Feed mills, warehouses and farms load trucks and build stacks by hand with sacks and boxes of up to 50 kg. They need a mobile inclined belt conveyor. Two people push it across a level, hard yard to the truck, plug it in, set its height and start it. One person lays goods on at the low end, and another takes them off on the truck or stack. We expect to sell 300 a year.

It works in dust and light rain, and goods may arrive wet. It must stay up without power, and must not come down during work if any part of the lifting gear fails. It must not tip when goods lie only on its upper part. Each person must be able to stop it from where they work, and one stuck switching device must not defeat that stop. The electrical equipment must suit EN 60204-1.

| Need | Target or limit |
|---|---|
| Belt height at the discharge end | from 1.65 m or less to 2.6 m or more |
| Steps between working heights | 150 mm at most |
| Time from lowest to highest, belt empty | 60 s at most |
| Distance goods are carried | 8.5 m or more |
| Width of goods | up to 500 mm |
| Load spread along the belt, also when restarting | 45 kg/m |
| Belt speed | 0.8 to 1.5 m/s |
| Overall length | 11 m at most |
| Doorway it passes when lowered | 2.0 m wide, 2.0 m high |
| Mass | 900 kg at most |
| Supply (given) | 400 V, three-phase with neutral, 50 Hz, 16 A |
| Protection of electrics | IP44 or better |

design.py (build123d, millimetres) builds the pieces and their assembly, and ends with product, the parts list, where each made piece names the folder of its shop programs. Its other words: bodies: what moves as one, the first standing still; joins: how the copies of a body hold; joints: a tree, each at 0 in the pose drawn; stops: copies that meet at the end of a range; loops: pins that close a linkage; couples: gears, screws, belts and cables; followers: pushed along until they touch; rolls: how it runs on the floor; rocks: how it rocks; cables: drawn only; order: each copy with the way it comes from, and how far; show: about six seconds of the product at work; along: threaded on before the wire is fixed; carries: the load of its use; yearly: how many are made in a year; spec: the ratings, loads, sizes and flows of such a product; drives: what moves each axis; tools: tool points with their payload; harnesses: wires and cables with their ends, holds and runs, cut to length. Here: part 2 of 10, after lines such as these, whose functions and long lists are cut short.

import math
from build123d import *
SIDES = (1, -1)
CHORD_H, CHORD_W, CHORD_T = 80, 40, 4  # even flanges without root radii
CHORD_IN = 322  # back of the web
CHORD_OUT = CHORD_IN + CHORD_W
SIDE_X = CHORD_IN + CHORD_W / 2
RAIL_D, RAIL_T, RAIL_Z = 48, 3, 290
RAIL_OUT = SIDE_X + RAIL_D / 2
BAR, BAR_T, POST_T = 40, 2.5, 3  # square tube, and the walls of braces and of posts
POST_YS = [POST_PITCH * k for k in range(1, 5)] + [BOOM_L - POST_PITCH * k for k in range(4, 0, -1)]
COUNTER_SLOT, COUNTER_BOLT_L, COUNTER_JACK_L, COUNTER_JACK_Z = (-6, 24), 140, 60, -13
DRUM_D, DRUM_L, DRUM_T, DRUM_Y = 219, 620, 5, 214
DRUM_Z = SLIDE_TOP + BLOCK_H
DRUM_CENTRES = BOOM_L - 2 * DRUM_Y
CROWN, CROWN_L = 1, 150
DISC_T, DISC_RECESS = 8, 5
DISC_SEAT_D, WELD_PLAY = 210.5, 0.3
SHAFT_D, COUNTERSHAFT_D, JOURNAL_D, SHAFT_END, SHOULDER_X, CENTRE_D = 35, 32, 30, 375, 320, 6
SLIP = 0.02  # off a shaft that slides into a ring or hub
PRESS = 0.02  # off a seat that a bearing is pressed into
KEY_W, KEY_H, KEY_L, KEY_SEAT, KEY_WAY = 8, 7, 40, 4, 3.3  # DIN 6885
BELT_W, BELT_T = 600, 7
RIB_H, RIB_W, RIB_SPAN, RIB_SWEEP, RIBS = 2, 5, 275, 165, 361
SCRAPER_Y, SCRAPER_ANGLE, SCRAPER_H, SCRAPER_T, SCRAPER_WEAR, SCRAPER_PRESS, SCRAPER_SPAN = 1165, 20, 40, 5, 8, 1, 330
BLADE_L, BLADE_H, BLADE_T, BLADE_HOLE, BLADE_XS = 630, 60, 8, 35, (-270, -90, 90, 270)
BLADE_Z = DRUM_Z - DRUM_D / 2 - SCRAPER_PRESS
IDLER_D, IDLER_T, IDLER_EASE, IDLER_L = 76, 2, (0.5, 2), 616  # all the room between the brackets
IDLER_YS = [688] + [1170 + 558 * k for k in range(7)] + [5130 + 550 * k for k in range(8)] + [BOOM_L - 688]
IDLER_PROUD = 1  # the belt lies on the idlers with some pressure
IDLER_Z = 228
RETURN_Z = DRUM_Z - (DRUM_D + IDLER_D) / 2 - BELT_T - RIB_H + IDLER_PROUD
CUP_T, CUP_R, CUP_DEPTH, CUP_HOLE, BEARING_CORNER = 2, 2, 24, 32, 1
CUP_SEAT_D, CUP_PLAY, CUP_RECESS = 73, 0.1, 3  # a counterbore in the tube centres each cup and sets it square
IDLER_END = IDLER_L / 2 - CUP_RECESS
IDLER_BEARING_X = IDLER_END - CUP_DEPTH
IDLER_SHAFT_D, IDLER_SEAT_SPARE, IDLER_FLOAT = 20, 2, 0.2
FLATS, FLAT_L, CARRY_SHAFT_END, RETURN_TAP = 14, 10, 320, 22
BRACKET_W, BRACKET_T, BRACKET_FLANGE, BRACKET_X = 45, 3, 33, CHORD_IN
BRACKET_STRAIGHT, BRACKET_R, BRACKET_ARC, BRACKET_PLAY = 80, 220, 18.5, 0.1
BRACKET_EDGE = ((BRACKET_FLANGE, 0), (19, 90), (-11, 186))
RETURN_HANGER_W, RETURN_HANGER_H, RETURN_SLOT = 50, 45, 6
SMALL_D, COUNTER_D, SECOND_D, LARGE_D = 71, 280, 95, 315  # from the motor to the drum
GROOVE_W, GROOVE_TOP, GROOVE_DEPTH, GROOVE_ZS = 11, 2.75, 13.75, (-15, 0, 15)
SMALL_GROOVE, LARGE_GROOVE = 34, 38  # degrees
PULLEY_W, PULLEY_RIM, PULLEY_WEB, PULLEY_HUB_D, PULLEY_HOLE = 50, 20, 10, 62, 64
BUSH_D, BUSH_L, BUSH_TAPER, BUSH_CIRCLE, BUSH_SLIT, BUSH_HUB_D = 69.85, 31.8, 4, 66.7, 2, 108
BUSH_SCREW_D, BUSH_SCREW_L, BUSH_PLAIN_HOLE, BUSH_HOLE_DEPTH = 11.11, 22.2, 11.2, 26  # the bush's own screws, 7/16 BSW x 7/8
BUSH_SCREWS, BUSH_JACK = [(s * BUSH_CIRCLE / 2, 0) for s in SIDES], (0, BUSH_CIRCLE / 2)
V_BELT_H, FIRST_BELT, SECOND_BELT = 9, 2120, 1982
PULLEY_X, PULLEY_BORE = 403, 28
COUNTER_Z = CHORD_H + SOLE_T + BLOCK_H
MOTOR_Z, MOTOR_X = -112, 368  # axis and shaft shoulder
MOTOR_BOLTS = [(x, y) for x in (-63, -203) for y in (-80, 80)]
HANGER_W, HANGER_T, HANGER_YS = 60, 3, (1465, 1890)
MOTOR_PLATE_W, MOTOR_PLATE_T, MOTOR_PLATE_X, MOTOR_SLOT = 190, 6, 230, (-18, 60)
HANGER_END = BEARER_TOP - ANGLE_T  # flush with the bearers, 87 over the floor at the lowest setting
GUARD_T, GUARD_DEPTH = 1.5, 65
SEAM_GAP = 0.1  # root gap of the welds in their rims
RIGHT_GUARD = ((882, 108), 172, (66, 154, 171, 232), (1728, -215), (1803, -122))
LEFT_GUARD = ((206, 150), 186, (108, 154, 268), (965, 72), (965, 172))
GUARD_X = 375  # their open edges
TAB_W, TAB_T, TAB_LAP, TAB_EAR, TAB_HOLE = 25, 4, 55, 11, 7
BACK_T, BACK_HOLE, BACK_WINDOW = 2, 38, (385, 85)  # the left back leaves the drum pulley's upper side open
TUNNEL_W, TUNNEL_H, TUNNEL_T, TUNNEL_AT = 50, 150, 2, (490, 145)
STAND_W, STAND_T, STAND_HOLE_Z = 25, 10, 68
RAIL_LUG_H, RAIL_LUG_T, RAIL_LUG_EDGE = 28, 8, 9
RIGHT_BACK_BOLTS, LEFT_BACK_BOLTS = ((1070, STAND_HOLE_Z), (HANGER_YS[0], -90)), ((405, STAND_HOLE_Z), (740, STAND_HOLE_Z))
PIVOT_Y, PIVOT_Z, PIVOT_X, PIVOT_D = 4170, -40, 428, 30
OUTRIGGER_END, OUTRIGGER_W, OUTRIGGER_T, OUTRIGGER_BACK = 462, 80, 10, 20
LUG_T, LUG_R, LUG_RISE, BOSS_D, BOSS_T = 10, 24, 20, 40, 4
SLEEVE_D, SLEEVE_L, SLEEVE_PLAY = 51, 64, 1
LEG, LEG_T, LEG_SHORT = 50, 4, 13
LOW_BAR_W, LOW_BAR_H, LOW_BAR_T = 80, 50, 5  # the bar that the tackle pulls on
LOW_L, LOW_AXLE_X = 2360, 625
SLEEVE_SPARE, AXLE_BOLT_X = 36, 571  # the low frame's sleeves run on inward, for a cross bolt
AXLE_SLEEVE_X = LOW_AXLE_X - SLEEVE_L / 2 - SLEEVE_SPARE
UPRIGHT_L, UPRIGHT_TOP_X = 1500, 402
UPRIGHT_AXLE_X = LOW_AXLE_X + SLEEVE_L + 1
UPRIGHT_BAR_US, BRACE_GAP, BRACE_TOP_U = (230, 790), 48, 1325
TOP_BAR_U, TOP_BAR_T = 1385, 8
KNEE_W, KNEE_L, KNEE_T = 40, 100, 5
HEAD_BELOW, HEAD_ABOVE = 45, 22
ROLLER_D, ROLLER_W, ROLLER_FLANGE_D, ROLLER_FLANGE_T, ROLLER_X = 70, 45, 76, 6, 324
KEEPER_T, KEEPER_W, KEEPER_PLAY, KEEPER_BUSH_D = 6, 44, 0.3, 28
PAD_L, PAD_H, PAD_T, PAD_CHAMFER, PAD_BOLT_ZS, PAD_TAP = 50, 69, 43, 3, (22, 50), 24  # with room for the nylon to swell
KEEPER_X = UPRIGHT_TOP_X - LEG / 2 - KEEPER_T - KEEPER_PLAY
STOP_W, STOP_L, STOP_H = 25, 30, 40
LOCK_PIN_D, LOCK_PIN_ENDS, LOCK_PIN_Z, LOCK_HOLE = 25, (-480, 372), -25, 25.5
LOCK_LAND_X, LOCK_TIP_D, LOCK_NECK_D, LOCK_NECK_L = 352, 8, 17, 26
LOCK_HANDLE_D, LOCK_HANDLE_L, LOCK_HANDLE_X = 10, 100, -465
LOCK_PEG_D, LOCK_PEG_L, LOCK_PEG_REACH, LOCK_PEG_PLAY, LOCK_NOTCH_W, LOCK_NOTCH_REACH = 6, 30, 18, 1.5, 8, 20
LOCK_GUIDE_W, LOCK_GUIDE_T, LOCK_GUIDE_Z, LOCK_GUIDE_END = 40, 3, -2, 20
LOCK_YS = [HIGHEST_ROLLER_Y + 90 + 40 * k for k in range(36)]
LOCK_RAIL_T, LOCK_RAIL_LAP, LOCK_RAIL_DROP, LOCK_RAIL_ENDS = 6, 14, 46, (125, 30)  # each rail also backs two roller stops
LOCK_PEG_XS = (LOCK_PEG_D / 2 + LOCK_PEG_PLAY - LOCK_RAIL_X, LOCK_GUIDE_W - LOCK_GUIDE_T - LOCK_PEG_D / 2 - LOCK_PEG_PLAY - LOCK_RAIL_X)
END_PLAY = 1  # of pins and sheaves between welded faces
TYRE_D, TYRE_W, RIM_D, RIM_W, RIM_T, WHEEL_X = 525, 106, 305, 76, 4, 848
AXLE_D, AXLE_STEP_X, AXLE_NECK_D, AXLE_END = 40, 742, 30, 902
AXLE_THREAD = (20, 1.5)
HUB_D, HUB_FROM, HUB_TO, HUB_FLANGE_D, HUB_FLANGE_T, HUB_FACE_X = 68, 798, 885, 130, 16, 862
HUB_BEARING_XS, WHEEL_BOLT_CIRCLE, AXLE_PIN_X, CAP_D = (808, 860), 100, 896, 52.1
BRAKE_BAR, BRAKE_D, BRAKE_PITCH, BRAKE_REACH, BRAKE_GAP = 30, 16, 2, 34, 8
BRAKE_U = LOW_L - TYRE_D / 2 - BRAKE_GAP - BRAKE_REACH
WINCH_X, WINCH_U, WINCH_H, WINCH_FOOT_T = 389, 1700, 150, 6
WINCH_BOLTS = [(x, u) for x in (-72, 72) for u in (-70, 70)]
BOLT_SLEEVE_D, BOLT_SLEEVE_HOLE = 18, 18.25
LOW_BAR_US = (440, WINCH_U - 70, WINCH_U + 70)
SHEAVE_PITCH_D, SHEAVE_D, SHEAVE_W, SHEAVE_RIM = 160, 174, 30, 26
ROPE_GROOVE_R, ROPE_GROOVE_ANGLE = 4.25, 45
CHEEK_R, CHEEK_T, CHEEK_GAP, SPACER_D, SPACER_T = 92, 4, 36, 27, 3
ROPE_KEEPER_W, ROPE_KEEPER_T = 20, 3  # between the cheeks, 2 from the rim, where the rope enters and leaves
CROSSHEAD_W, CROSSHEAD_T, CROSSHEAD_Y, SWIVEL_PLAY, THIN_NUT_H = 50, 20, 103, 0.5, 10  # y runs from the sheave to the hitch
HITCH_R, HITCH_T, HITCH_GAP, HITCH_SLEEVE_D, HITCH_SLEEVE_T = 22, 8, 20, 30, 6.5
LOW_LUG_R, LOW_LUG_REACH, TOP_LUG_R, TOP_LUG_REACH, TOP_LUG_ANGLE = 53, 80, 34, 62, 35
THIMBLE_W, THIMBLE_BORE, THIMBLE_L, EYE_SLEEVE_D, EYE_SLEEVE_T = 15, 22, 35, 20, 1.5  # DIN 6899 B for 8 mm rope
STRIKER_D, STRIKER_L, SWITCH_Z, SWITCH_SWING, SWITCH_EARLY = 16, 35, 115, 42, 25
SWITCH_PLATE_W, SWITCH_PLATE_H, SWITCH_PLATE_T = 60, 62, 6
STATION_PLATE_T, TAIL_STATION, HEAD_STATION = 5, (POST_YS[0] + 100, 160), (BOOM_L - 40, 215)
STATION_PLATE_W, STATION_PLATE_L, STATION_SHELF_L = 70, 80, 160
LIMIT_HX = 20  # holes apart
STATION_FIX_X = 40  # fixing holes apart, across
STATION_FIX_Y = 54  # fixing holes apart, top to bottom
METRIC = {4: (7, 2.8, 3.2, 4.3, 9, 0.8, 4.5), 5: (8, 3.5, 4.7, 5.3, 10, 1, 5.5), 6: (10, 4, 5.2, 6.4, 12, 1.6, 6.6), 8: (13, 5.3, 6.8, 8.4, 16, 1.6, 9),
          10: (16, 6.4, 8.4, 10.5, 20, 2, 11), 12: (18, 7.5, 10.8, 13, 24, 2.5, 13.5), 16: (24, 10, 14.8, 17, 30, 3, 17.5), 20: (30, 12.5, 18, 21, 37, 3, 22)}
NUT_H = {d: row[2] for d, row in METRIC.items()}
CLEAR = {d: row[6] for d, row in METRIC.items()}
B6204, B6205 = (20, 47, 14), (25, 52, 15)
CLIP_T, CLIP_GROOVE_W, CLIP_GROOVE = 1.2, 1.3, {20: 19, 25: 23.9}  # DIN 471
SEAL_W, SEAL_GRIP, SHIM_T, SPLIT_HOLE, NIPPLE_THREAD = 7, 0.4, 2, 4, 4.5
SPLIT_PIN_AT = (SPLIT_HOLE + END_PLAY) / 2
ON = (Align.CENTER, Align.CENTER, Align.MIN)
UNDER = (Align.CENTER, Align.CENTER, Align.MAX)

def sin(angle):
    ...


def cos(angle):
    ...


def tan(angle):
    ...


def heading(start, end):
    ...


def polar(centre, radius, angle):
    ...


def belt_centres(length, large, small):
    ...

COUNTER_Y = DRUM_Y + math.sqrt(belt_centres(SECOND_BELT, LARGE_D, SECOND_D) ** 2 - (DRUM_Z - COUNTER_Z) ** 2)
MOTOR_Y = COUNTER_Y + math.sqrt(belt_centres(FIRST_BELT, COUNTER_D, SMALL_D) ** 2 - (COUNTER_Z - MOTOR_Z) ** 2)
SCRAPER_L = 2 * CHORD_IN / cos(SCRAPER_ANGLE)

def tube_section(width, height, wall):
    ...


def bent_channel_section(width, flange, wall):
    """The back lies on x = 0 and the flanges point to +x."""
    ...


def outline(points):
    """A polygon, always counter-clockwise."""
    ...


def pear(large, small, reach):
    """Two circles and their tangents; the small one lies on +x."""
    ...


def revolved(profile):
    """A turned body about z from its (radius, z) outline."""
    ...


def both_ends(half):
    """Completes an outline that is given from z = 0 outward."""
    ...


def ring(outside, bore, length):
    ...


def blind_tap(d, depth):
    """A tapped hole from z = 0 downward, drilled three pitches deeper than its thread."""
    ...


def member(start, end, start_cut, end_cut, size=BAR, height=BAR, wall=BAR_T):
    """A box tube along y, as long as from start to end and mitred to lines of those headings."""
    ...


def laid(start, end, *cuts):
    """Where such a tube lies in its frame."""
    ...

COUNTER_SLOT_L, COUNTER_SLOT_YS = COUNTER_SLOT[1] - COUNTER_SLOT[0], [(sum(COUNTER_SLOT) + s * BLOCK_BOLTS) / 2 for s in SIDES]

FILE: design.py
def make_idler_bracket():
    section = bent_channel_section(BRACKET_W, BRACKET_FLANGE + 2, BRACKET_T)
    with BuildPart() as bracket:
        extrude(section, amount=BRACKET_STRAIGHT)
        revolve(Pos(0, 0, BRACKET_STRAIGHT) * section, Axis((-BRACKET_R, 0, BRACKET_STRAIGHT), (0, -1, 0)), BRACKET_ARC)
        with BuildSketch(Plane.XZ):  # the flanges taper to the top
            with BuildLine():
                ThreePointArc(*BRACKET_EDGE)
                Polyline(BRACKET_EDGE[0], (2 * BRACKET_FLANGE, 0), (2 * BRACKET_FLANGE, RAIL_Z), BRACKET_EDGE[2])
            make_face()
        extrude(amount=BRACKET_W, both=True, mode=Mode.SUBTRACT)
        with Locations((0, 0, IDLER_Z - B6204[0] / 2 - CHORD_H - BRACKET_PLAY)):  # takes the shaft's flats
            Box(2 * BRACKET_FLANGE, FLATS + 0.5, IDLER_D, align=ON, mode=Mode.SUBTRACT)
    return bracket.part


def make_return_hanger():
    with BuildPart() as hanger:
        extrude(bent_channel_section(RETURN_HANGER_W, BRACKET_FLANGE, BRACKET_T), amount=-RETURN_HANGER_H)
        with BuildSketch(Plane.YZ):  # a slot, to square the idler to the belt
            with Locations((0, RETURN_Z)):
                SlotCenterToCenter(RETURN_SLOT, CLEAR[10])
        extrude(amount=BRACKET_T, mode=Mode.SUBTRACT)
    return hanger.part


def make_motor_hanger():
    with BuildPart() as hanger:
        extrude(tube_section(CHORD_W, HANGER_W, HANGER_T), amount=HANGER_END)
    return hanger.part


def make_motor_plate():
    length = HANGER_YS[1] - HANGER_YS[0]
    with BuildPart() as plate:
        with BuildSketch():
            RectangleRounded(MOTOR_PLATE_W, length + 20, 5)
            with Locations(*[(SIDE_X - MOTOR_PLATE_X, s * length / 2) for s in SIDES]):  # clears the hangers' welds
                RectangleRounded(CHORD_W + 16, HANGER_W + 16, 5, mode=Mode.SUBTRACT)
            with Locations((MOTOR_X - MOTOR_PLATE_X, round(MOTOR_Y - sum(HANGER_YS) / 2 + sum(MOTOR_SLOT) / 2))):
                with Locations(*MOTOR_BOLTS):  # IEC 100L base
                    SlotCenterToCenter(MOTOR_SLOT[1] - MOTOR_SLOT[0], CLEAR[10], rotation=90, mode=Mode.SUBTRACT)
        extrude(amount=MOTOR_PLATE_T)
    return plate.part


def make_scraper_bar():  # its ends are bevelled to lie on the chords' webs
    with BuildPart() as bar:
        with BuildSketch(Plane.XZ):
            with Locations((0, SCRAPER_T / 2)):
                Polygon(*[((a * SCRAPER_L + b * SCRAPER_T * tan(SCRAPER_ANGLE)) / 2, b * SCRAPER_T / 2) for a, b in ((1, 1), (-1, 1), (-1, -1), (1, -1))])
        extrude(amount=SCRAPER_H)
        with BuildSketch():
            with Locations(*[(x, BLADE_Z + BLADE_HOLE - CHORD_H) for x in BLADE_XS]):
                Circle(CLEAR[8] / 2)
        extrude(amount=SCRAPER_T, mode=Mode.SUBTRACT)
    return bar.part


def make_scraper_blade():
    with BuildPart() as blade:
        with BuildSketch():
            Rectangle(BLADE_L, BLADE_H, align=(Align.CENTER, Align.MIN))
            with Locations(*[(x, BLADE_HOLE + SCRAPER_WEAR / 2) for x in BLADE_XS]):  # a worn blade is set lower
                SlotCenterToCenter(SCRAPER_WEAR, CLEAR[8], rotation=90, mode=Mode.SUBTRACT)
        extrude(amount=BLADE_T)
    return blade.part


def make_outrigger():
    with BuildPart() as plate:
        Box(OUTRIGGER_END - CHORD_IN, OUTRIGGER_W, OUTRIGGER_T, align=ON)
    return plate.part


def make_pivot_tie():  # keeps the outriggers from twisting the chords
    with BuildPart() as tie:
        with BuildSketch(Plane.YZ):
            add(tube_section(BAR, BAR, POST_T))
        extrude(amount=CHORD_OUT - LUG_T, both=True)
    return tie.part


def pivot_lug(height):
    with BuildPart() as lug:
        with BuildSketch():
            Circle(LUG_R)
            Rectangle(2 * LUG_R, height, align=(Align.CENTER, Align.MIN))
            Circle(PIVOT_D / 2, mode=Mode.SUBTRACT)
        extrude(amount=LUG_T)
    return lug.part


def make_inner_lug():
    return pivot_lug(-PIVOT_Z - OUTRIGGER_T)


def make_outer_lug():
    return pivot_lug(LUG_RISE - PIVOT_Z)


def make_pivot_boss():
    return ring(BOSS_D, BOSS_D - 2 * BOSS_T, PIVOT_X - SLEEVE_L / 2 - 1 - CHORD_OUT)


def make_roller_stop():
    with BuildPart() as stop:
        Box(STOP_W, STOP_L, STOP_H, align=UNDER)
    return stop.part


def keyhole():
    with BuildSketch() as hole:
        RectangleRounded(LOCK_NOTCH_W, LOCK_NOTCH_REACH, 2, align=(Align.CENTER, Align.MIN))
        Circle(LOCK_HOLE / 2)
    return hole.sketch


def make_lock_rail():
    with BuildPart() as rail:
        with BuildSketch():
            with Locations((-LOCK_RAIL_ENDS[0], -LOCK_RAIL_DROP)):
                RectangleRounded(LOCK_YS[-1] - LOCK_YS[0] + sum(LOCK_RAIL_ENDS), LOCK_RAIL_DROP + LOCK_RAIL_LAP, 8, align=Align.MIN)
            with Locations(*[(y - LOCK_YS[0], LOCK_PIN_Z) for y in LOCK_YS]):
                add(keyhole(), mode=Mode.SUBTRACT)
        extrude(amount=LOCK_RAIL_T)
    return rail.part


def make_lock_guide():  # welded to the left rail with the pin through both
    with BuildPart() as guide:
        with BuildSketch(Plane.XZ.offset(LOCK_GUIDE_END)):
            Rectangle(LOCK_GUIDE_W, LOCK_GUIDE_T, align=Align.MIN)
            Rectangle(LOCK_GUIDE_T, LOCK_GUIDE_W, align=Align.MIN)
        extrude(amount=LOCK_YS[0] - LOCK_YS[-1] - 2 * LOCK_GUIDE_END)
        with BuildSketch(Plane.YZ):
            with Locations(*[(y - LOCK_YS[0], LOCK_GUIDE_Z - LOCK_PIN_Z) for y in LOCK_YS]):
                Circle(LOCK_HOLE / 2)
        extrude(amount=LOCK_GUIDE_T, mode=Mode.SUBTRACT)
    return guide.part


LOCK_PIN_HOLES = [(LOCK_PEG_D, x) for x in LOCK_PEG_XS] + [(LOCK_HANDLE_D, LOCK_HANDLE_X)]


def make_locking_pin():
    r, (start, end) = LOCK_PIN_D / 2, LOCK_PIN_ENDS
    with BuildPart() as pin:
        add(revolved([(0, start), (r - 2, start), (r, start + 2), (r, LOCK_LAND_X), (LOCK_TIP_D / 2, end), (0, end)]))
        with Locations((0, 0, -LOCK_LAND_X - LOCK_NECK_L)):
            add(ring(2 * LOCK_PIN_D, LOCK_NECK_D, LOCK_NECK_L), mode=Mode.SUBTRACT)
        with Locations((0, 0, start)):  # centre hole
            Cone(CENTRE_D / 2, 0, CENTRE_D / 2 / tan(30), align=ON, mode=Mode.SUBTRACT)
        for d, z in LOCK_PIN_HOLES:
            with Locations(Pos(0, 0, z) * Rot(0, 90, 0)):
                Cylinder(d / 2, 2 * LOCK_PIN_D, mode=Mode.SUBTRACT)
    return pin.part


# ---- Drums, idlers and belt


def make_drum_shell():
    r, half, seat = DRUM_D / 2, DRUM_L / 2, DISC_SEAT_D / 2
    shoulder = half - DISC_RECESS - DISC_T  # each disc stops on it
    return revolved(both_ends([(r, half - CROWN_L), (r - CROWN, half), (seat, half), (seat, shoulder), (r - DRUM_T, shoulder)]))


def make_drum_disc():
    return ring(DISC_SEAT_D - WELD_PLAY, SHAFT_D + WELD_PLAY, DISC_T)


def shaft_end(r, z):
    """A chamfer and a centre hole."""
    return [(r, z - 1.5), (r - 1.5, z), (CENTRE_D / 2, z), (0, z - CENTRE_D / 2 / tan(30))]


def shaft(pulley_sides, body):
    """Along z, which is x in the boom; a pulley sits against a shoulder, on a DIN 6885 key."""
    r, seat = (JOURNAL_D - SLIP) / 2, (PULLEY_BORE - SLIP) / 2
    shoulder, tip = PULLEY_X - PULLEY_W / 2, PULLEY_X + PULLEY_W / 2
    middle = [(body / 2, SHOULDER_X - 2.5), (r, SHOULDER_X)]
    plain = shaft_end(r, SHAFT_END)
    keyed = [(r, shoulder), (seat, shoulder), *shaft_end(seat, tip)]
    right, left = ([(radius, s * z) for radius, z in middle + (keyed if s in pulley_sides else plain)] for s in SIDES)
    with BuildPart() as bar:
        add(revolved(left[::-1] + right))
        for s in pulley_sides:
            with BuildSketch(Plane.XZ.offset(KEY_SEAT - PULLEY_BORE / 2)):
                with Locations((0, s * PULLEY_X)):
                    SlotOverall(KEY_L, KEY_W, rotation=90)
            extrude(amount=-KEY_H, mode=Mode.SUBTRACT)
    return bar.part


def make_tail_shaft():
    return shaft([-1], SHAFT_D)


def make_head_shaft():
    return shaft([], SHAFT_D)


def make_countershaft():
    return shaft(SIDES, COUNTERSHAFT_D)


def make_idler_tube():
    r, half, seat, shoulder = IDLER_D / 2, IDLER_L / 2, CUP_SEAT_D / 2, IDLER_END - CUP_T
    return revolved(both_ends([(r, half - IDLER_EASE[1]), (r - IDLER_EASE[0], half), (seat, half), (seat, shoulder), (r - IDLER_T, shoulder)]))


def make_idler_housing():  # housing seat 6204
    r, rim = (B6204[1] - PRESS) / 2, (CUP_SEAT_D - CUP_PLAY) / 2
    with BuildPart() as cup:
        with BuildSketch(Plane.XZ):
            with BuildLine():
                face = FilletPolyline((rim, 0), (r, 0), (r, -CUP_DEPTH), (CUP_HOLE / 2, -CUP_DEPTH), radius=(CUP_R + CUP_T, BEARING_CORNER))
                back = FilletPolyline((rim, -CUP_T), (r + CUP_T, -CUP_T), (r + CUP_T, -CUP_DEPTH - CUP_T), (CUP_HOLE / 2, -CUP_DEPTH - CUP_T),
                                      radius=(CUP_R, BEARING_CORNER + CUP_T))
                Line(face @ 0, back @ 0)
                Line(face @ 1, back @ 1)
            make_face()
        revolve(axis=Axis.Z)
    return cup.part


def clip_groove(d, z):
    """The corners of a DIN 471 groove that starts at z, for a turned outline."""
    r, floor = (d - SLIP) / 2, CLIP_GROOVE[d] / 2
    return [(r, z), (floor, z), (floor, z + CLIP_GROOVE_W), (r, z + CLIP_GROOVE_W)]


IDLER_GROOVE_X = IDLER_BEARING_X + B6204[2] + IDLER_FLOAT


def idler_shaft(end):  # shaft seat 6204, with no shoulder: each bearing takes the thrust one way, from its cup's floor to the circlip
    r, seat = (B6204[0] - SLIP) / 2, IDLER_BEARING_X - IDLER_SEAT_SPARE
    return revolved(both_ends([(IDLER_SHAFT_D / 2, seat), (r, IDLER_BEARING_X), *clip_groove(B6204[0], IDLER_GROOVE_X), (r, end - 1), (r - 1, end), (0, end)]))


def make_idler_shaft():
    with BuildPart() as bar:
        add(idler_shaft(CARRY_SHAFT_END))
        with Locations(*[(0, s * FLATS, e * CARRY_SHAFT_END) for s in SIDES for e in SIDES]):
            Box(2 * B6204[0], FLATS, 2 * FLAT_L, mode=Mode.SUBTRACT)
    return bar.part


def make_return_shaft():
    with BuildPart() as bar:
        add(idler_shaft(CHORD_IN))
        with Locations(*[Rot(turn, 0, 0) * Pos(0, 0, CHORD_IN) for turn in (0, 180)]):
            add(blind_tap(10, RETURN_TAP), mode=Mode.SUBTRACT)
    return bar.part


def belt_line(lift):
    """The belt's way, that far outside its inner face: round the tail drum, up onto the idlers, round the head drum and back."""
    first = (IDLER_YS[0] - DRUM_Y, IDLER_Z - IDLER_PROUD - DRUM_Z)
    ramp = heading((0, 0), first) - math.degrees(math.asin((DRUM_D - IDLER_D) / 2 / math.hypot(*first)))
    wraps = (((0, 0), DRUM_D, 270, 180 - ramp), (first, IDLER_D, 90 + ramp, ramp),
             ((DRUM_CENTRES - first[0], first[1]), IDLER_D, 90, ramp), ((DRUM_CENTRES, 0), DRUM_D, 90 - ramp, 180 - ramp))
    with BuildLine(mode=Mode.PRIVATE) as loop:
        arcs = [ThreePointArc(*[polar(centre, d / 2 + lift, start - wrap * share) for share in (0, 0.5, 1)]) for centre, d, start, wrap in wraps]
        for leaves, meets in zip(arcs, arcs[1:] + arcs[:1]):
            Line(leaves @ 1, meets @ 0)
    return loop.wire()


def chevron(face, length, apex):
    """One rib, rooted in the cover: a prism on the straight runs, a loft where the belt bends."""
    def section(x):
        share = (apex - RIB_SWEEP * abs(x) / RIB_SPAN) / length % 1
        spot, run = face @ share, face % share
        return [Vector(x, spot.X + along * run.X - lift * run.Y, spot.Y + along * run.Y + lift * run.X)
                for along, lift in ((0, -RIB_H), (RIB_W, -RIB_H), (RIB_W, RIB_H), (0, RIB_H))]

    left, middle, right = (section(x) for x in (-RIB_SPAN, 0, RIB_SPAN))
    height = middle[3] - middle[0]
    if (left[3] - left[0] - height).length < 1e-6:
        return Solid.extrude(Face(Wire.make_polygon([left[0], middle[0], right[0], right[1], middle[1], left[1]])), height)
    return Solid.make_loft([Wire.make_polygon(section(RIB_SPAN * k / 10)) for k in range(-10, 11)], ruled=True)


def make_belt():
    face, inner = belt_line(BELT_T), belt_line(0)
    length = face.length
    with BuildPart() as belt:
        extrude(Plane.YZ * Face(face, [inner]), amount=BELT_W / 2, both=True)
        add([chevron(face, length, (k + 0.5) * length / RIBS) for k in range(RIBS)], clean=False)
    return belt.part


# ---- Drive


def v_groove(pitch_d, angle, depth, z=0):
    """An SPA section, from the rim down and up again."""
    rim = pitch_d / 2 + GROOVE_TOP
    top = GROOVE_W / 2 + GROOVE_TOP * tan(angle / 2)
    floor = top - depth * tan(angle / 2)
    return [(rim, z - top), (rim - depth, z - floor), (rim - depth, z + floor), (rim, z + top)]


def keyed_bore(d):
    with BuildSketch() as bore:
        Circle(d / 2)
        Rectangle(KEY_W, d / 2 + KEY_WAY, align=(Align.CENTER, Align.MIN))
    return bore.sketch


def solid_pulley(pitch_d):
    rim, half = pitch_d / 2 + GROOVE_TOP, PULLEY_W / 2
    with BuildPart() as pulley:
        add(revolved([(0, -half), (rim, -half), *[p for z in GROOVE_ZS for p in v_groove(pitch_d, SMALL_GROOVE, GROOVE_DEPTH, z)], (rim, half), (0, half)]))
        extrude(keyed_bore(PULLEY_BORE), amount=half, both=True, mode=Mode.SUBTRACT)
        with Locations(Rot(-90, 0, 0)):  # tapped M6 over the key
            Cylinder(3, rim, align=ON, mode=Mode.SUBTRACT)
    return pulley.part


def make_small_pulley():
    return solid_pulley(SMALL_D)


def make_second_pulley():
    return solid_pulley(SECOND_D)


def pulley_wheel(pitch_d, hub_d):
    """Rim, ribbed web and hub of a large pulley."""
    rim, half, web, hub = pitch_d / 2 + GROOVE_TOP, PULLEY_W / 2, PULLEY_WEB / 2, hub_d / 2
    inside, draft = rim - PULLEY_RIM, 1
    with BuildSketch() as rib:
        Rectangle(20, web - 0.2, align=(Align.CENTER, Align.MIN))
        Trapezoid(12, web + 6, 80, align=(Align.CENTER, Align.MIN))
        fillet(rib.vertices().filter_by(lambda v: abs(v.X) < 9 and v.Y > 1), 3)
    with BuildPart() as pulley:
        with BuildSketch(Plane.XZ) as section:  # one half, from the parting
            add(outline([(0, 0), (rim, 0), (rim, half), (inside, half), (inside - draft, web), (hub + draft, web), (hub, half), (0, half)]))
            fillet(section.vertices().filter_by(lambda v: abs(v.Y - web) < 0.01), 4)
        revolve(axis=Axis.Z)
        for turn in range(30, 390, 60):  # ribs between the holes
            extrude(Plane.YZ.rotated((0, 0, turn)).offset(hub - 5) * rib.sketch, amount=inside - hub + 7)
        with PolarLocations(inside - PULLEY_HOLE / 2 - 7, 6):
            Cone(PULLEY_HOLE / 2, PULLEY_HOLE / 2 + draft, 2 * web, align=ON, mode=Mode.SUBTRACT)
        mirror(about=Plane.XY)
    return pulley.part


def large_pulley(pitch_d, hub_d):
    with BuildPart() as pulley:
        add(pulley_wheel(pitch_d, hub_d))
        for z in GROOVE_ZS:
            add(revolved(v_groove(pitch_d, LARGE_GROOVE, GROOVE_DEPTH, z)), mode=Mode.SUBTRACT)
    return pulley.part


def make_counter_pulley():
    hub, inside = PULLEY_HUB_D / 2, COUNTER_D / 2 + GROOVE_TOP - PULLEY_RIM
    with BuildPart() as pulley:
        add(large_pulley(COUNTER_D, PULLEY_HUB_D))
        extrude(keyed_bore(PULLEY_BORE), amount=PULLEY_W, both=True, mode=Mode.SUBTRACT)
        with Locations(Pos(0, 0, GROOVE_ZS[-1]) * Rot(-90, 0, 0)):  # tapped M6 over the key, reached through a groove's floor
            Cylinder(3, hub + 5, align=ON, mode=Mode.SUBTRACT)
            with Locations((0, 0, inside - 5)):
                Cylinder(CLEAR[6] / 2, PULLEY_RIM + 5, align=ON, mode=Mode.SUBTRACT)
    return pulley.part


def bush_radius(depth):
    """Of the taper, that far from its big end."""
    return BUSH_D / 2 - depth * tan(BUSH_TAPER)


def make_drum_pulley():
    half, jack = PULLEY_W / 2, BUSH_PLAIN_HOLE / 2
    with BuildPart() as pulley:
        add(large_pulley(LARGE_D, BUSH_HUB_D))
        with Locations((0, 0, half)):  # taper hub 2012: two tapped half holes draw the bush in, and a plain one jacks it out
            with Locations(*BUSH_SCREWS):
                add(blind_tap(BUSH_SCREW_D, BUSH_HOLE_DEPTH), mode=Mode.SUBTRACT)
            with Locations(BUSH_JACK):
                add(revolved([(0, 0), (jack, 0), (jack, -BUSH_SCREW_L), (0, -BUSH_SCREW_L - jack / tan(59))]), mode=Mode.SUBTRACT)
        Cone(bush_radius(PULLEY_W), bush_radius(0), PULLEY_W, mode=Mode.SUBTRACT)
    return pulley.part


def make_taper_bush():  # the big end lies on z = 0
    with BuildPart() as bush:
        Cone(bush_radius(BUSH_L), bush_radius(0), BUSH_L, align=UNDER)
        extrude(keyed_bore(PULLEY_BORE - SLIP), amount=BUSH_L, both=True, mode=Mode.SUBTRACT)
        with Locations(*BUSH_SCREWS):
            Cylinder(BUSH_PLAIN_HOLE / 2, BUSH_SCREW_L, align=UNDER, mode=Mode.SUBTRACT)
        with Locations(BUSH_JACK):
            Cylinder(BUSH_SCREW_D / 2, BUSH_HOLE_DEPTH, align=UNDER, mode=Mode.SUBTRACT)
        Box(BUSH_SLIT, BUSH_D, BUSH_L, align=(Align.CENTER, Align.MAX, Align.MAX), mode=Mode.SUBTRACT)
    return bush.part


def make_v_belt(length, large, small):
    """The large pulley turns about z at the origin, and the small one lies on +x."""
    reach = belt_centres(length, large, small)
    angle = math.degrees(math.acos((large - small) / 2 / reach))
    with BuildPart() as belt:
        for s in (-1, 1):
            section = Plane.XZ.rotated((0, 0, s * angle)) * outline(v_groove(large, 36, V_BELT_H))
            span = Vector(polar((reach, 0), small / 2, s * angle)) - Vector(polar((0, 0), large / 2, s * angle))
            extrude(section, amount=span.length, dir=span.normalized(), clean=False)
        revolve(section, Axis.Z, 360 - 2 * angle, clean=False)
        revolve(Pos(span) * section, Axis((reach, 0, 0), (0, 0, -1)), 2 * angle, clean=False)
    return belt.part


def guard_corners(guard):
    """Lower end of the nose, lower and upper corner of the small end, upper end of the nose."""
    centre, radius, (first, *_, last), lower, upper = guard
    return [polar(centre, radius, last), lower, upper, polar(centre, radius, first)]


def guard_outline(guard):
    centre, radius, (first, *_, last), *_ = guard
    with BuildSketch() as face:
        with BuildLine():
            CenterArc(centre, radius, first, last - first)
            FilletPolyline(*guard_corners(guard), radius=2 * GUARD_T)
        make_face()
    return face.sketch


def guard_face(guard):
    with BuildPart() as face:
        extrude(guard_outline(guard), amount=GUARD_T, dir=(0, 0, 1))
    return face.part


def nose_arc(guard, k):
    """First angle and sweep of one of the rolled strips that make up a nose."""
    _, radius, angles, *_ = guard
    first = angles[k] + math.degrees(SEAM_GAP / radius) * (k > 0)
    return first, angles[k + 1] - first


def guard_nose(guard, k):
    with BuildPart() as nose:
        with BuildSketch(Plane.XZ):
            with Locations((guard[1], 0)):
                Rectangle(GUARD_T, GUARD_DEPTH - GUARD_T, align=(Align.MAX, Align.MIN))
        revolve(axis=Axis.Z, revolution_arc=nose_arc(guard, k)[1])
    return nose.part


def seam_room(kink):
    """A strip stops so far short of the nose, on the outside, where the two meet at that angle."""
    return SEAM_GAP + GUARD_T * max(sin(kink), 0)


def strip_line(guard, upper):
    """Start, corner and end of a strip's outside, counter-clockwise; the two strips meet in the middle of the small end."""
    first, lower, top, last = guard_corners(guard)
    half, rise = (math.dist(lower, top) - SEAM_GAP) / 2, heading(lower, top)
    if upper:
        return [polar(top, -half, rise), top, polar(last, -seam_room(guard[2][0] + 90 - heading(top, last)), heading(top, last))]
    return [polar(first, seam_room(heading(first, lower) - guard[2][-1] - 90), heading(first, lower)), lower, polar(lower, half, rise)]


def guard_strip(guard, upper):
    with BuildPart() as strip:
        with BuildSketch():
            with BuildLine():
                FilletPolyline(*strip_line(guard, upper), radius=2 * GUARD_T)
                offset(amount=GUARD_T, side=Side.LEFT)
            make_face()
        extrude(amount=GUARD_DEPTH - GUARD_T, dir=(0, 0, 1))
    return strip.part


def make_right_guard_face():
    return guard_face(RIGHT_GUARD)


def make_right_guard_brow():
    return guard_nose(RIGHT_GUARD, 0)


def make_right_guard_nose():
    return guard_nose(RIGHT_GUARD, 1)


def make_right_guard_chin():
    return guard_nose(RIGHT_GUARD, 2)


def make_right_guard_top():
    return guard_strip(RIGHT_GUARD, upper=True)


def make_right_guard_skirt():
    return guard_strip(RIGHT_GUARD, upper=False)


def tunnel_mouth():
    with BuildSketch() as mouth:
        with Locations(TUNNEL_AT):
            RectangleRounded(TUNNEL_W - 2 * TUNNEL_T, TUNNEL_H - 2 * TUNNEL_T, TUNNEL_T)
    return mouth.sketch


def make_left_guard_face():
    with BuildPart() as face:
        add(guard_face(LEFT_GUARD))
        extrude(tunnel_mouth(), amount=GUARD_T, mode=Mode.SUBTRACT)
    return face.part


def make_spanner_tunnel():
    with BuildPart() as tunnel:
        extrude(tube_section(TUNNEL_W, TUNNEL_H, TUNNEL_T), amount=GUARD_DEPTH - GUARD_T)
    return tunnel.part


def make_left_guard_brow():
    return guard_nose(LEFT_GUARD, 0)


def make_left_guard_nose():
    return guard_nose(LEFT_GUARD, 1)


def make_left_guard_top():
    return guard_strip(LEFT_GUARD, upper=True)


def make_left_guard_skirt():
    return guard_strip(LEFT_GUARD, upper=False)


def back_outline(guard, bolts):
    with BuildSketch() as face:
        add(guard_outline(guard))
        offset(amount=-GUARD_T, kind=Kind.INTERSECTION)
        with Locations(*bolts):
            Circle(CLEAR[6] / 2, mode=Mode.SUBTRACT)
        with Locations((COUNTER_Y + sum(COUNTER_SLOT) / 2, COUNTER_Z)):
            SlotCenterToCenter(COUNTER_SLOT_L, BACK_HOLE, mode=Mode.SUBTRACT)
    return face.sketch


def make_right_guard_back():
    with BuildPart() as back:
        with BuildSketch():
            add(back_outline(RIGHT_GUARD, RIGHT_BACK_BOLTS))
            with Locations((MOTOR_Y + sum(MOTOR_SLOT) / 2, MOTOR_Z)):
                SlotCenterToCenter(MOTOR_SLOT[1] - MOTOR_SLOT[0], BACK_HOLE, mode=Mode.SUBTRACT)
        extrude(amount=BACK_T, dir=(0, 0, 1))
    return back.part

def make_left_guard_back():  # covers both places where the V-belts run in
    with BuildPart() as back:
        with BuildSketch():
            add(back_outline(LEFT_GUARD, LEFT_BACK_BOLTS))
            with Locations(BACK_WINDOW):
                RectangleRounded(2 * LARGE_D, LARGE_D, 10, align=(Align.MAX, Align.MIN), mode=Mode.SUBTRACT)
            add(tunnel_mouth(), mode=Mode.SUBTRACT)
        extrude(amount=BACK_T, dir=(0, 0, 1))
    return back.part


def make_guard_stand():
    with BuildPart() as stand:
        with BuildSketch():
            with Locations((0, CHORD_H / 2 - STAND_HOLE_Z)):
                Rectangle(STAND_W, CHORD_H)
            Circle(3, mode=Mode.SUBTRACT)  # tapped M6
        extrude(amount=STAND_T)
    return stand.part


def make_rail_lug():
    with BuildPart() as lug:
        with BuildSketch():
            with Locations((0, RAIL_LUG_EDGE)):
                Rectangle(STAND_W, RAIL_LUG_H, align=(Align.CENTER, Align.MAX))
            Circle(3, mode=Mode.SUBTRACT)  # tapped M6
        extrude(amount=RAIL_LUG_T)
    return lug.part


def tab_on(guard, side, upper, wall_x, y, z):
    """A tab that lies on a guard's upper or lower strip and is bolted to the frame at wall_x, y, z."""
    corners = guard_corners(guard)
    start, end = (corners[3], corners[2]) if upper else (corners[1], corners[0])
    slope = heading(start, end)
    rise = (z - start[1]) * cos(slope) - (y - start[0]) * sin(slope)
    reach = GUARD_X + TAB_LAP - wall_x
    return {"side": side, "wall": wall_x, "hole": (y, z), "upper": upper, "slope": slope, "rise": rise, "reach": reach}


# On nuts that lengthen the frame's tapped holes; each is welded on with a bolt through both threads
NUT_TABS = {"Post tab": tab_on(RIGHT_GUARD, 1, True, CHORD_OUT + NUT_H[6], POST_YS[0], 248),
            "Right chord tab": tab_on(RIGHT_GUARD, 1, True, CHORD_IN + CHORD_T + NUT_H[6], 1455, 58),
            "Left chord tab": tab_on(LEFT_GUARD, -1, False, CHORD_IN + CHORD_T + NUT_H[6], 775, 24)}
# Under the guards, on stands
STAND_TABS = {"Right nose tab": tab_on(RIGHT_GUARD, 1, False, CHORD_OUT, 885, -STAND_HOLE_Z),
              "Hanger tab": tab_on(RIGHT_GUARD, 1, False, CHORD_OUT + STAND_T, HANGER_YS[0] + STAND_HOLE_Z - CHORD_H / 2, -188),
              "Left nose tab": tab_on(LEFT_GUARD, -1, False, CHORD_OUT, 290, -STAND_HOLE_Z)}
STAND_TURNS = (180, -90, 180)
TABS = NUT_TABS | STAND_TABS | {"Rail tab": tab_on(LEFT_GUARD, -1, True, RAIL_OUT + RAIL_LUG_T, 375, 305)}


def guard_tab(name):
    rise, reach = TABS[name]["rise"], TABS[name]["reach"]
    with BuildPart() as tab:
        with BuildSketch(Plane.XZ) as section:
            Rectangle(reach, TAB_T, align=Align.MIN)
            Rectangle(TAB_T, round(rise) + TAB_EAR, align=Align.MIN)
            fillet(section.vertices().sort_by_distance((TAB_T, TAB_T, 0))[0], TAB_T)
            fillet(section.vertices().sort_by_distance((0, 0, 0))[0], 2 * TAB_T)
        extrude(amount=TAB_W / 2, both=True)
        with Locations(Pos(0, 0, rise) * Rot(0, 90, 0)):
            Cylinder(TAB_HOLE / 2, TAB_T, align=ON, mode=Mode.SUBTRACT)
    return tab.part


def make_post_tab():
    return guard_tab("Post tab")


def make_right_chord_tab():
    return guard_tab("Right chord tab")


def make_rail_tab():
    return guard_tab("Rail tab")


def make_left_chord_tab():
    return guard_tab("Left chord tab")


def make_right_nose_tab():
    return guard_tab("Right nose tab")


def make_hanger_tab():
    return guard_tab("Hanger tab")


def make_left_nose_tab():
    return guard_tab("Left nose tab")


# ---- Undercarriage

LOW_LEG = ((PIVOT_X, 0), (LOW_AXLE_X, LOW_L))
UPRIGHT_LEG = ((UPRIGHT_AXLE_X, 0), (UPRIGHT_TOP_X, UPRIGHT_L - HEAD_BELOW))


def on_leg(leg, u, side=1, inset=LEG / 2):
    """The point at u on a leg's inner face, or on its middle line."""
    (x0, _), (x1, length) = leg
    return (side * (x0 + (x1 - x0) * u / length - inset / sin(heading(*leg))), u)


def between_legs(leg, right_u, left_u):
    return on_leg(leg, right_u), on_leg(leg, left_u, -1), heading(*leg), 180 - heading(*leg)


def cross_brace(low_u, high_u):
    """A whole diagonal of the upright, and the two halves that butt on it."""
    whole = between_legs(UPRIGHT_LEG, low_u, high_u)
    high, low, high_cut, low_cut = between_legs(UPRIGHT_LEG, high_u, low_u)
    crossing = (0, low_u + (high_u - low_u) * low[0] / (low[0] - high[0]))
    slope, own = heading(*whole[:2]), heading(low, high)
    short = BAR / 2 / sin(slope - own)
    return whole, (low, polar(crossing, -short, own), low_cut, slope), (polar(crossing, short, own), high, slope, high_cut)


LOW_MEMBERS = {name: between_legs(LOW_LEG, u, u) for name, u in zip(("Low bar", "Short winch bearer", "Long winch bearer"), LOW_BAR_US)}
LOW_MEMBERS["Low bar"] += (LOW_BAR_W, LOW_BAR_H, LOW_BAR_T)
LOW_MEMBERS["Low diagonal"] = between_legs(LOW_LEG, LOW_BAR_US[0] + 80, LOW_BAR_US[1] - 60)
UPRIGHT_MEMBERS = {name: between_legs(UPRIGHT_LEG, u, u) for name, u in zip(("Bottom bar", "Middle bar"), UPRIGHT_BAR_US)}
UPRIGHT_MEMBERS.update(zip(("Lower brace", "Lower brace foot", "Lower brace top"), cross_brace(UPRIGHT_BAR_US[0] + BRACE_GAP, UPRIGHT_BAR_US[1] - BRACE_GAP)))
UPRIGHT_MEMBERS["Upper brace"] = between_legs(UPRIGHT_LEG, UPRIGHT_BAR_US[1] + BRACE_GAP, BRACE_TOP_U)
LOW_LEG_ENDS = (on_leg(LOW_LEG, LEG_SHORT, inset=0), on_leg(LOW_LEG, LOW_L - LEG_SHORT, inset=0))
UPRIGHT_LEG_ENDS = (on_leg(UPRIGHT_LEG, LEG_SHORT, inset=0), UPRIGHT_LEG[1])


def frame_leg(ends, wall, sleeve_us):
    with BuildPart() as leg:
        add(member(*ends, 0, 0, LEG, LEG, wall))
        with Locations(*[laid(*ends).inverse() * Pos(0, u, 0) * Rot(0, 90, 0) for u in sleeve_us]):  # saddles for the sleeves
            Cylinder(SLEEVE_D / 2, WHEEL_X, align=ON, mode=Mode.SUBTRACT)
    return leg.part


def make_low_leg():
    return frame_leg(LOW_LEG_ENDS, LEG_T, (0, LOW_L))


def make_upright_leg():
    return frame_leg(UPRIGHT_LEG_ENDS, LEG_T, (0,))


def make_low_bar():
    return member(*LOW_MEMBERS["Low bar"])


def winch_bearer(name):
    ends = LOW_MEMBERS[name]
    with BuildPart() as bearer:
        add(member(*ends))
        with Locations(*[(0, ends[0][0] - WINCH_X - x, 0) for x, _ in WINCH_BOLTS[::2]]):
            Cylinder(BOLT_SLEEVE_HOLE / 2, BAR, mode=Mode.SUBTRACT)
    return bearer.part


def make_short_winch_bearer():
    return winch_bearer("Short winch bearer")


def make_long_winch_bearer():
    return winch_bearer("Long winch bearer")


def make_bolt_sleeve():  # keeps a winch bolt from crushing its bearer
    return ring(BOLT_SLEEVE_D, CLEAR[10], BAR)


def make_low_diagonal():
    return member(*LOW_MEMBERS["Low diagonal"])


def make_brake_arm():  # the screw's axis is the origin; the sawn end lies on the leg's outer face
    half = BRAKE_BAR / 2
    root = [(on_leg(LOW_LEG, BRAKE_U + s * half, inset=-LEG / 2)[0] - WHEEL_X, s * half) for s in SIDES]
    with BuildPart() as arm:
        with BuildSketch():
            add(outline([*root, (BRAKE_BAR, -half), (BRAKE_BAR, half)]))
        extrude(amount=half, both=True)
        with Locations(Rot(-90, 0, 0)):  # tapped M16
            Cylinder(BRAKE_D / 2, 2 * BRAKE_BAR, mode=Mode.SUBTRACT)
    return arm.part


def make_bottom_bar():
    return member(*UPRIGHT_MEMBERS["Bottom bar"])


def make_middle_bar():
    return member(*UPRIGHT_MEMBERS["Middle bar"])


def make_lower_brace():
    return member(*UPRIGHT_MEMBERS["Lower brace"])


def make_lower_brace_foot():
    return member(*UPRIGHT_MEMBERS["Lower brace foot"])


def make_lower_brace_top():
    return member(*UPRIGHT_MEMBERS["Lower brace top"])


def make_upper_brace():
    return member(*UPRIGHT_MEMBERS["Upper brace"])


def make_top_bar():
    half, slope = on_leg(UPRIGHT_LEG, TOP_BAR_U)[0], heading(*UPRIGHT_LEG)
    with BuildPart() as bar:
        with BuildSketch(Plane.YZ):
            Circle(RAIL_D / 2)
            Circle(RAIL_D / 2 - TOP_BAR_T, mode=Mode.SUBTRACT)
        extrude(amount=half + RAIL_D, both=True)
        for s in SIDES:
            split(bisect_by=Plane((s * half, 0, 0), z_dir=(-s * sin(slope), cos(slope), 0)))
    return bar.part


def make_knee():  # under the top bar, in the corner that the upper brace leaves free
    with BuildPart() as knee:
        with BuildSketch() as plan:
            add(outline([(0, 0), (-KNEE_W, 0), polar((0, 0), -KNEE_L, heading(*UPRIGHT_LEG))]))
            chamfer(plan.vertices(), 6)
        extrude(amount=KNEE_T)
    return knee.part


NIPPLE_SEAT = Pos(0, SLEEVE_D / 2, SLEEVE_L / 2) * Rot(-90, 0, 0)


def greased_sleeve(pin):
    with BuildPart() as sleeve:
        add(ring(SLEEVE_D, pin + SLEEVE_PLAY, SLEEVE_L))
        with Locations(NIPPLE_SEAT):  # tapped M6
            Cylinder(3, SLEEVE_D / 2, align=UNDER, mode=Mode.SUBTRACT)
    return sleeve.part


def make_pivot_sleeve():
    return greased_sleeve(PIVOT_D)


def make_upright_sleeve():
    return greased_sleeve(AXLE_D)


def make_axle_sleeve():
    with BuildPart() as sleeve:
        add(ring(SLEEVE_D, AXLE_D + SLEEVE_PLAY, SLEEVE_L + SLEEVE_SPARE))
        with Locations(Pos(0, 0, AXLE_BOLT_X - AXLE_SLEEVE_X) * Rot(90, 0, 0)):  # cross bolt through the axle
            Cylinder(CLEAR[10] / 2, 2 * SLEEVE_D, mode=Mode.SUBTRACT)
    return sleeve.part


AXLE_THREAD_X = HUB_BEARING_XS[1] + B6205[2] - 1


def axle_end():  # shaft seat 6205
    r, neck, seat, nut = AXLE_D / 2, AXLE_NECK_D / 2, (B6205[0] - SLIP) / 2, AXLE_THREAD[0] / 2
    shoulder = HUB_BEARING_XS[0]
    return [(r, AXLE_STEP_X), (neck, AXLE_STEP_X + 20), (neck, shoulder), (seat, shoulder), (seat, AXLE_THREAD_X - 1), (seat - 0.5, AXLE_THREAD_X),
            (nut, AXLE_THREAD_X), (nut, AXLE_END - 1), (nut - 1, AXLE_END)]


def make_axle():
    with BuildPart() as axle:
        add(revolved(both_ends([*axle_end(), (0, AXLE_END)])))
        for x, d in ((AXLE_BOLT_X, CLEAR[10]), (AXLE_PIN_X, SPLIT_HOLE)):
            with Locations(*[Pos(0, 0, s * x) * Rot(90, 0, 0) for s in SIDES]):
                Cylinder(d / 2, 2 * AXLE_D, mode=Mode.SUBTRACT)
    return axle.part


def make_wheel_hub():  # housing seat 6205; z = 0 is the flange's face
    r, seat, flange = HUB_D / 2, (B6205[1] - PRESS) / 2, HUB_FLANGE_D / 2
    start, end = HUB_FROM - HUB_FACE_X, HUB_TO - HUB_FACE_X
    inner, outer = HUB_BEARING_XS[0] + B6205[2] - HUB_FACE_X, HUB_BEARING_XS[1] - HUB_FACE_X
    with BuildPart() as hub:
        add(revolved([(seat + 0.5, start), (r - 1, start), (r, start + 1), (r, -HUB_FLANGE_T - 4), (r + 4, -HUB_FLANGE_T), (flange, -HUB_FLANGE_T), (flange, 0),
                      (r, 0), (r, end - 1), (r - 1, end), (seat + 0.5, end), (seat, end - 1), (seat, outer), (seat - 3, outer),
                      (seat - 3, inner), (seat, inner), (seat, start + 1)]))
        with PolarLocations(WHEEL_BOLT_CIRCLE / 2, 4):  # tapped M12
            Cylinder(6, HUB_FLANGE_T, align=UNDER, mode=Mode.SUBTRACT)
    return hub.part


def make_roller_head():
    with BuildPart() as head:
        with Locations((0, HEAD_ABOVE, 0)):
            Box(LEG, HEAD_ABOVE + HEAD_BELOW, LEG, align=(Align.CENTER, Align.MAX, Align.CENTER))
        Cylinder(B6205[0] / 2, LEG, rotation=(0, 90, 0), mode=Mode.SUBTRACT)
    return head.part


def make_keeper():  # swings on the roller's pin
    with BuildPart() as keeper:
        with BuildSketch():
            add(pear(KEEPER_W / 2, 12, ROLLER_D / 2 + PAD_BOLT_ZS[-1]), rotation=90)
            Circle((KEEPER_BUSH_D - PRESS) / 2, mode=Mode.SUBTRACT)
            with Locations(*[(0, ROLLER_D / 2 + z) for z in PAD_BOLT_ZS]):
                Circle(CLEAR[8] / 2, mode=Mode.SUBTRACT)
        extrude(amount=KEEPER_T)
    return keeper.part


def make_keeper_pad():  # slides inside the chord, so that the boom can neither lift nor slew off the rollers
    with BuildPart() as pad:
        Box(PAD_L, PAD_H, PAD_T, align=UNDER)
        chamfer(pad.edges().filter_by(Axis.Z), PAD_CHAMFER)
        with Locations(*[(0, z - CHORD_H / 2) for z in PAD_BOLT_ZS]):  # tapped M8
            Cylinder(4, PAD_TAP, align=UNDER, mode=Mode.SUBTRACT)
    return pad.part


ROLLER_BEARING_ZS = (6, ROLLER_W - B6205[2])


def make_roller_pin():  # shaft seat 6205
    r, collar, end = (B6205[0] - SLIP) / 2, KEEPER_X - KEEPER_PLAY - ROLLER_X, UPRIGHT_TOP_X + LEG / 2 - ROLLER_X + 4
    return revolved([(0, 0), (r - 1, 0), (r, 1), *clip_groove(B6205[0], ROLLER_BEARING_ZS[0] - CLIP_GROOVE_W),
                     (r, ROLLER_W), (16, ROLLER_W), (16, collar), (r, collar), (r, end - 1), (r - 1, end), (0, end)])


def make_lift_roller():  # housing seat 6205
    r, seat, flange = ROLLER_D / 2, (B6205[1] - PRESS) / 2, ROLLER_FLANGE_D / 2
    inner, outer, tread = ROLLER_BEARING_ZS[0] + B6205[2], ROLLER_BEARING_ZS[1], ROLLER_W - ROLLER_FLANGE_T
    return revolved([(seat + 0.5, 0), (r - 1, 0), (r, 1), (r, tread), (flange, tread + 1), (flange, ROLLER_W - 1), (flange - 1, ROLLER_W),
                     (seat + 0.5, ROLLER_W), (seat, ROLLER_W - 1), (seat, outer), (seat - 3, outer), (seat - 3, inner), (seat, inner), (seat, 1)])


def make_block_cheek():
    with BuildPart() as cheek:
        with BuildSketch():
            add(pear(CHEEK_R, 0.7 * CROSSHEAD_W, CROSSHEAD_Y), rotation=90)
            with Locations((0, CROSSHEAD_Y + CROSSHEAD_T)):
                Rectangle(CHEEK_R, CHEEK_R, align=(Align.CENTER, Align.MIN), mode=Mode.SUBTRACT)
            Circle(B6204[0] / 2, mode=Mode.SUBTRACT)
        extrude(amount=CHEEK_T)
    return cheek.part


def make_rope_keeper():
    with BuildPart() as keeper:
        Box(ROPE_KEEPER_T, ROPE_KEEPER_W, CHEEK_GAP)
    return keeper.part


def make_crosshead():  # swivels under the bolt's head
    with BuildPart() as crosshead:
        Box(CROSSHEAD_W, CHEEK_GAP, CROSSHEAD_T, align=ON)
        Hole(METRIC[20][3] / 2)
    return crosshead.part


def make_sheave():  # housing seat 6204
    r, seat, half, groove = SHEAVE_D / 2, (B6204[1] - PRESS) / 2, SHEAVE_W / 2, ROPE_GROOVE_R
    with BuildPart() as sheave:
        add(revolved(both_ends([(r, SHEAVE_RIM / 2 - 1), (r - 1, SHEAVE_RIM / 2), (40, SHEAVE_RIM / 2), (34, half), (seat + 0.5, half), (seat, half - 1),
                                (seat, half - B6204[2]), (seat - 3, half - B6204[2])])))
        with BuildSketch(Plane.XZ):  # rope groove
            with Locations((SHEAVE_PITCH_D / 2 + 12, 0)):
                add(pear(groove + 12 * sin(ROPE_GROOVE_ANGLE / 2), groove, 12), rotation=180)
        revolve(axis=Axis.Z, mode=Mode.SUBTRACT)
    return sheave.part


def make_sheave_spacer():
    return ring(SPACER_D, SPACER_D - 2 * SPACER_T, (CHEEK_GAP - SHEAVE_W - END_PLAY) / 2)


def headed_pin(d, grip, head):
    """The head bears on z = 0; a split pin goes through just past the grip."""
    r, length = d / 2, grip + 10
    with BuildPart() as pin:
        add(revolved([(0, -length), (r - 2, -length), (r, 3 - length), (r, 0), (head / 2, 0), (head / 2, 4), (head / 2 - 1, 5), (0, 5)]))
        with Locations(Pos(0, 0, -grip - SPLIT_PIN_AT) * Rot(90, 0, 0)):
            Cylinder(SPLIT_HOLE / 2, 2 * d, mode=Mode.SUBTRACT)
    return pin.part


PIVOT_GRIP = OUTRIGGER_END - CHORD_OUT + 2 * LUG_T
SHEAVE_GRIP = CHEEK_GAP + 2 * CHEEK_T


def make_pivot_pin():
    return headed_pin(PIVOT_D - 0.4, PIVOT_GRIP, 38)


def make_sheave_pin():
    return headed_pin(B6204[0] - SLIP, SHEAVE_GRIP, 28)


def make_low_lug():  # pushed over the low bar
    with BuildPart() as lug:
        with BuildSketch():
            add(pear(LOW_LUG_R, HITCH_R, LOW_LUG_REACH))
            RectangleRounded(LOW_BAR_W + WELD_PLAY, LOW_BAR_H + WELD_PLAY, 2 * LOW_BAR_T, mode=Mode.SUBTRACT)
            with Locations((LOW_LUG_REACH, 0)):
                Circle(CLEAR[16] / 2, mode=Mode.SUBTRACT)
        extrude(amount=HITCH_T)
    return lug.part


def make_top_lug():  # pushed over the top bar
    with BuildPart() as lug:
        with BuildSketch():
            add(pear(TOP_LUG_R, HITCH_R, TOP_LUG_REACH))
            Circle((RAIL_D + WELD_PLAY) / 2, mode=Mode.SUBTRACT)
            with Locations((TOP_LUG_REACH, 0)):
                Circle(CLEAR[16] / 2, mode=Mode.SUBTRACT)
        extrude(amount=HITCH_T)
    return lug.part


def make_hitch_sleeve():  # an eye nut swings on it
    return ring(HITCH_SLEEVE_D, HITCH_SLEEVE_D - 2 * HITCH_SLEEVE_T, HITCH_GAP)


def make_eye_sleeve():  # the thimble swings on it
    return ring(EYE_SLEEVE_D, EYE_SLEEVE_D - 2 * EYE_SLEEVE_T, HITCH_GAP)


def make_striker():  # on the left keeper's upper bolt; works both limit switches
    return ring(STRIKER_D, CLEAR[8], STRIKER_L)


# ---- Made pieces of the controls


SWITCH_SCREWS = [(0, s * LIMIT_HX / 2) for s in SIDES]
STATION_TAPS = [(s * STATION_FIX_Y / 2, e * STATION_FIX_X / 2) for s in SIDES for e in SIDES]


def make_switch_plate():
    with BuildPart() as plate:
        with BuildSketch():
            with Locations((0, CHORD_H - CHORD_T - SWITCH_Z)):
                RectangleRounded(SWITCH_PLATE_W, SWITCH_PLATE_H, 5, align=(Align.CENTER, Align.MIN))
            with Locations(*SWITCH_SCREWS):  # tapped M4
                Circle(2, mode=Mode.SUBTRACT)
        extrude(amount=SWITCH_PLATE_T)
    return plate.part


def station_plate(length):
    with BuildPart() as plate:
        with BuildSketch():
            with Locations((STATION_PLATE_L / 2, 0)):
                RectangleRounded(length, STATION_PLATE_W, 5, align=(Align.MAX, Align.CENTER))
            with Locations(*STATION_TAPS):  # tapped M4
                Circle(2, mode=Mode.SUBTRACT)
        extrude(amount=STATION_PLATE_T)
    return plate.part


def make_station_shelf():
    return station_plate(STATION_SHELF_L)


def make_station_plate():
    return station_plate(STATION_PLATE_L)
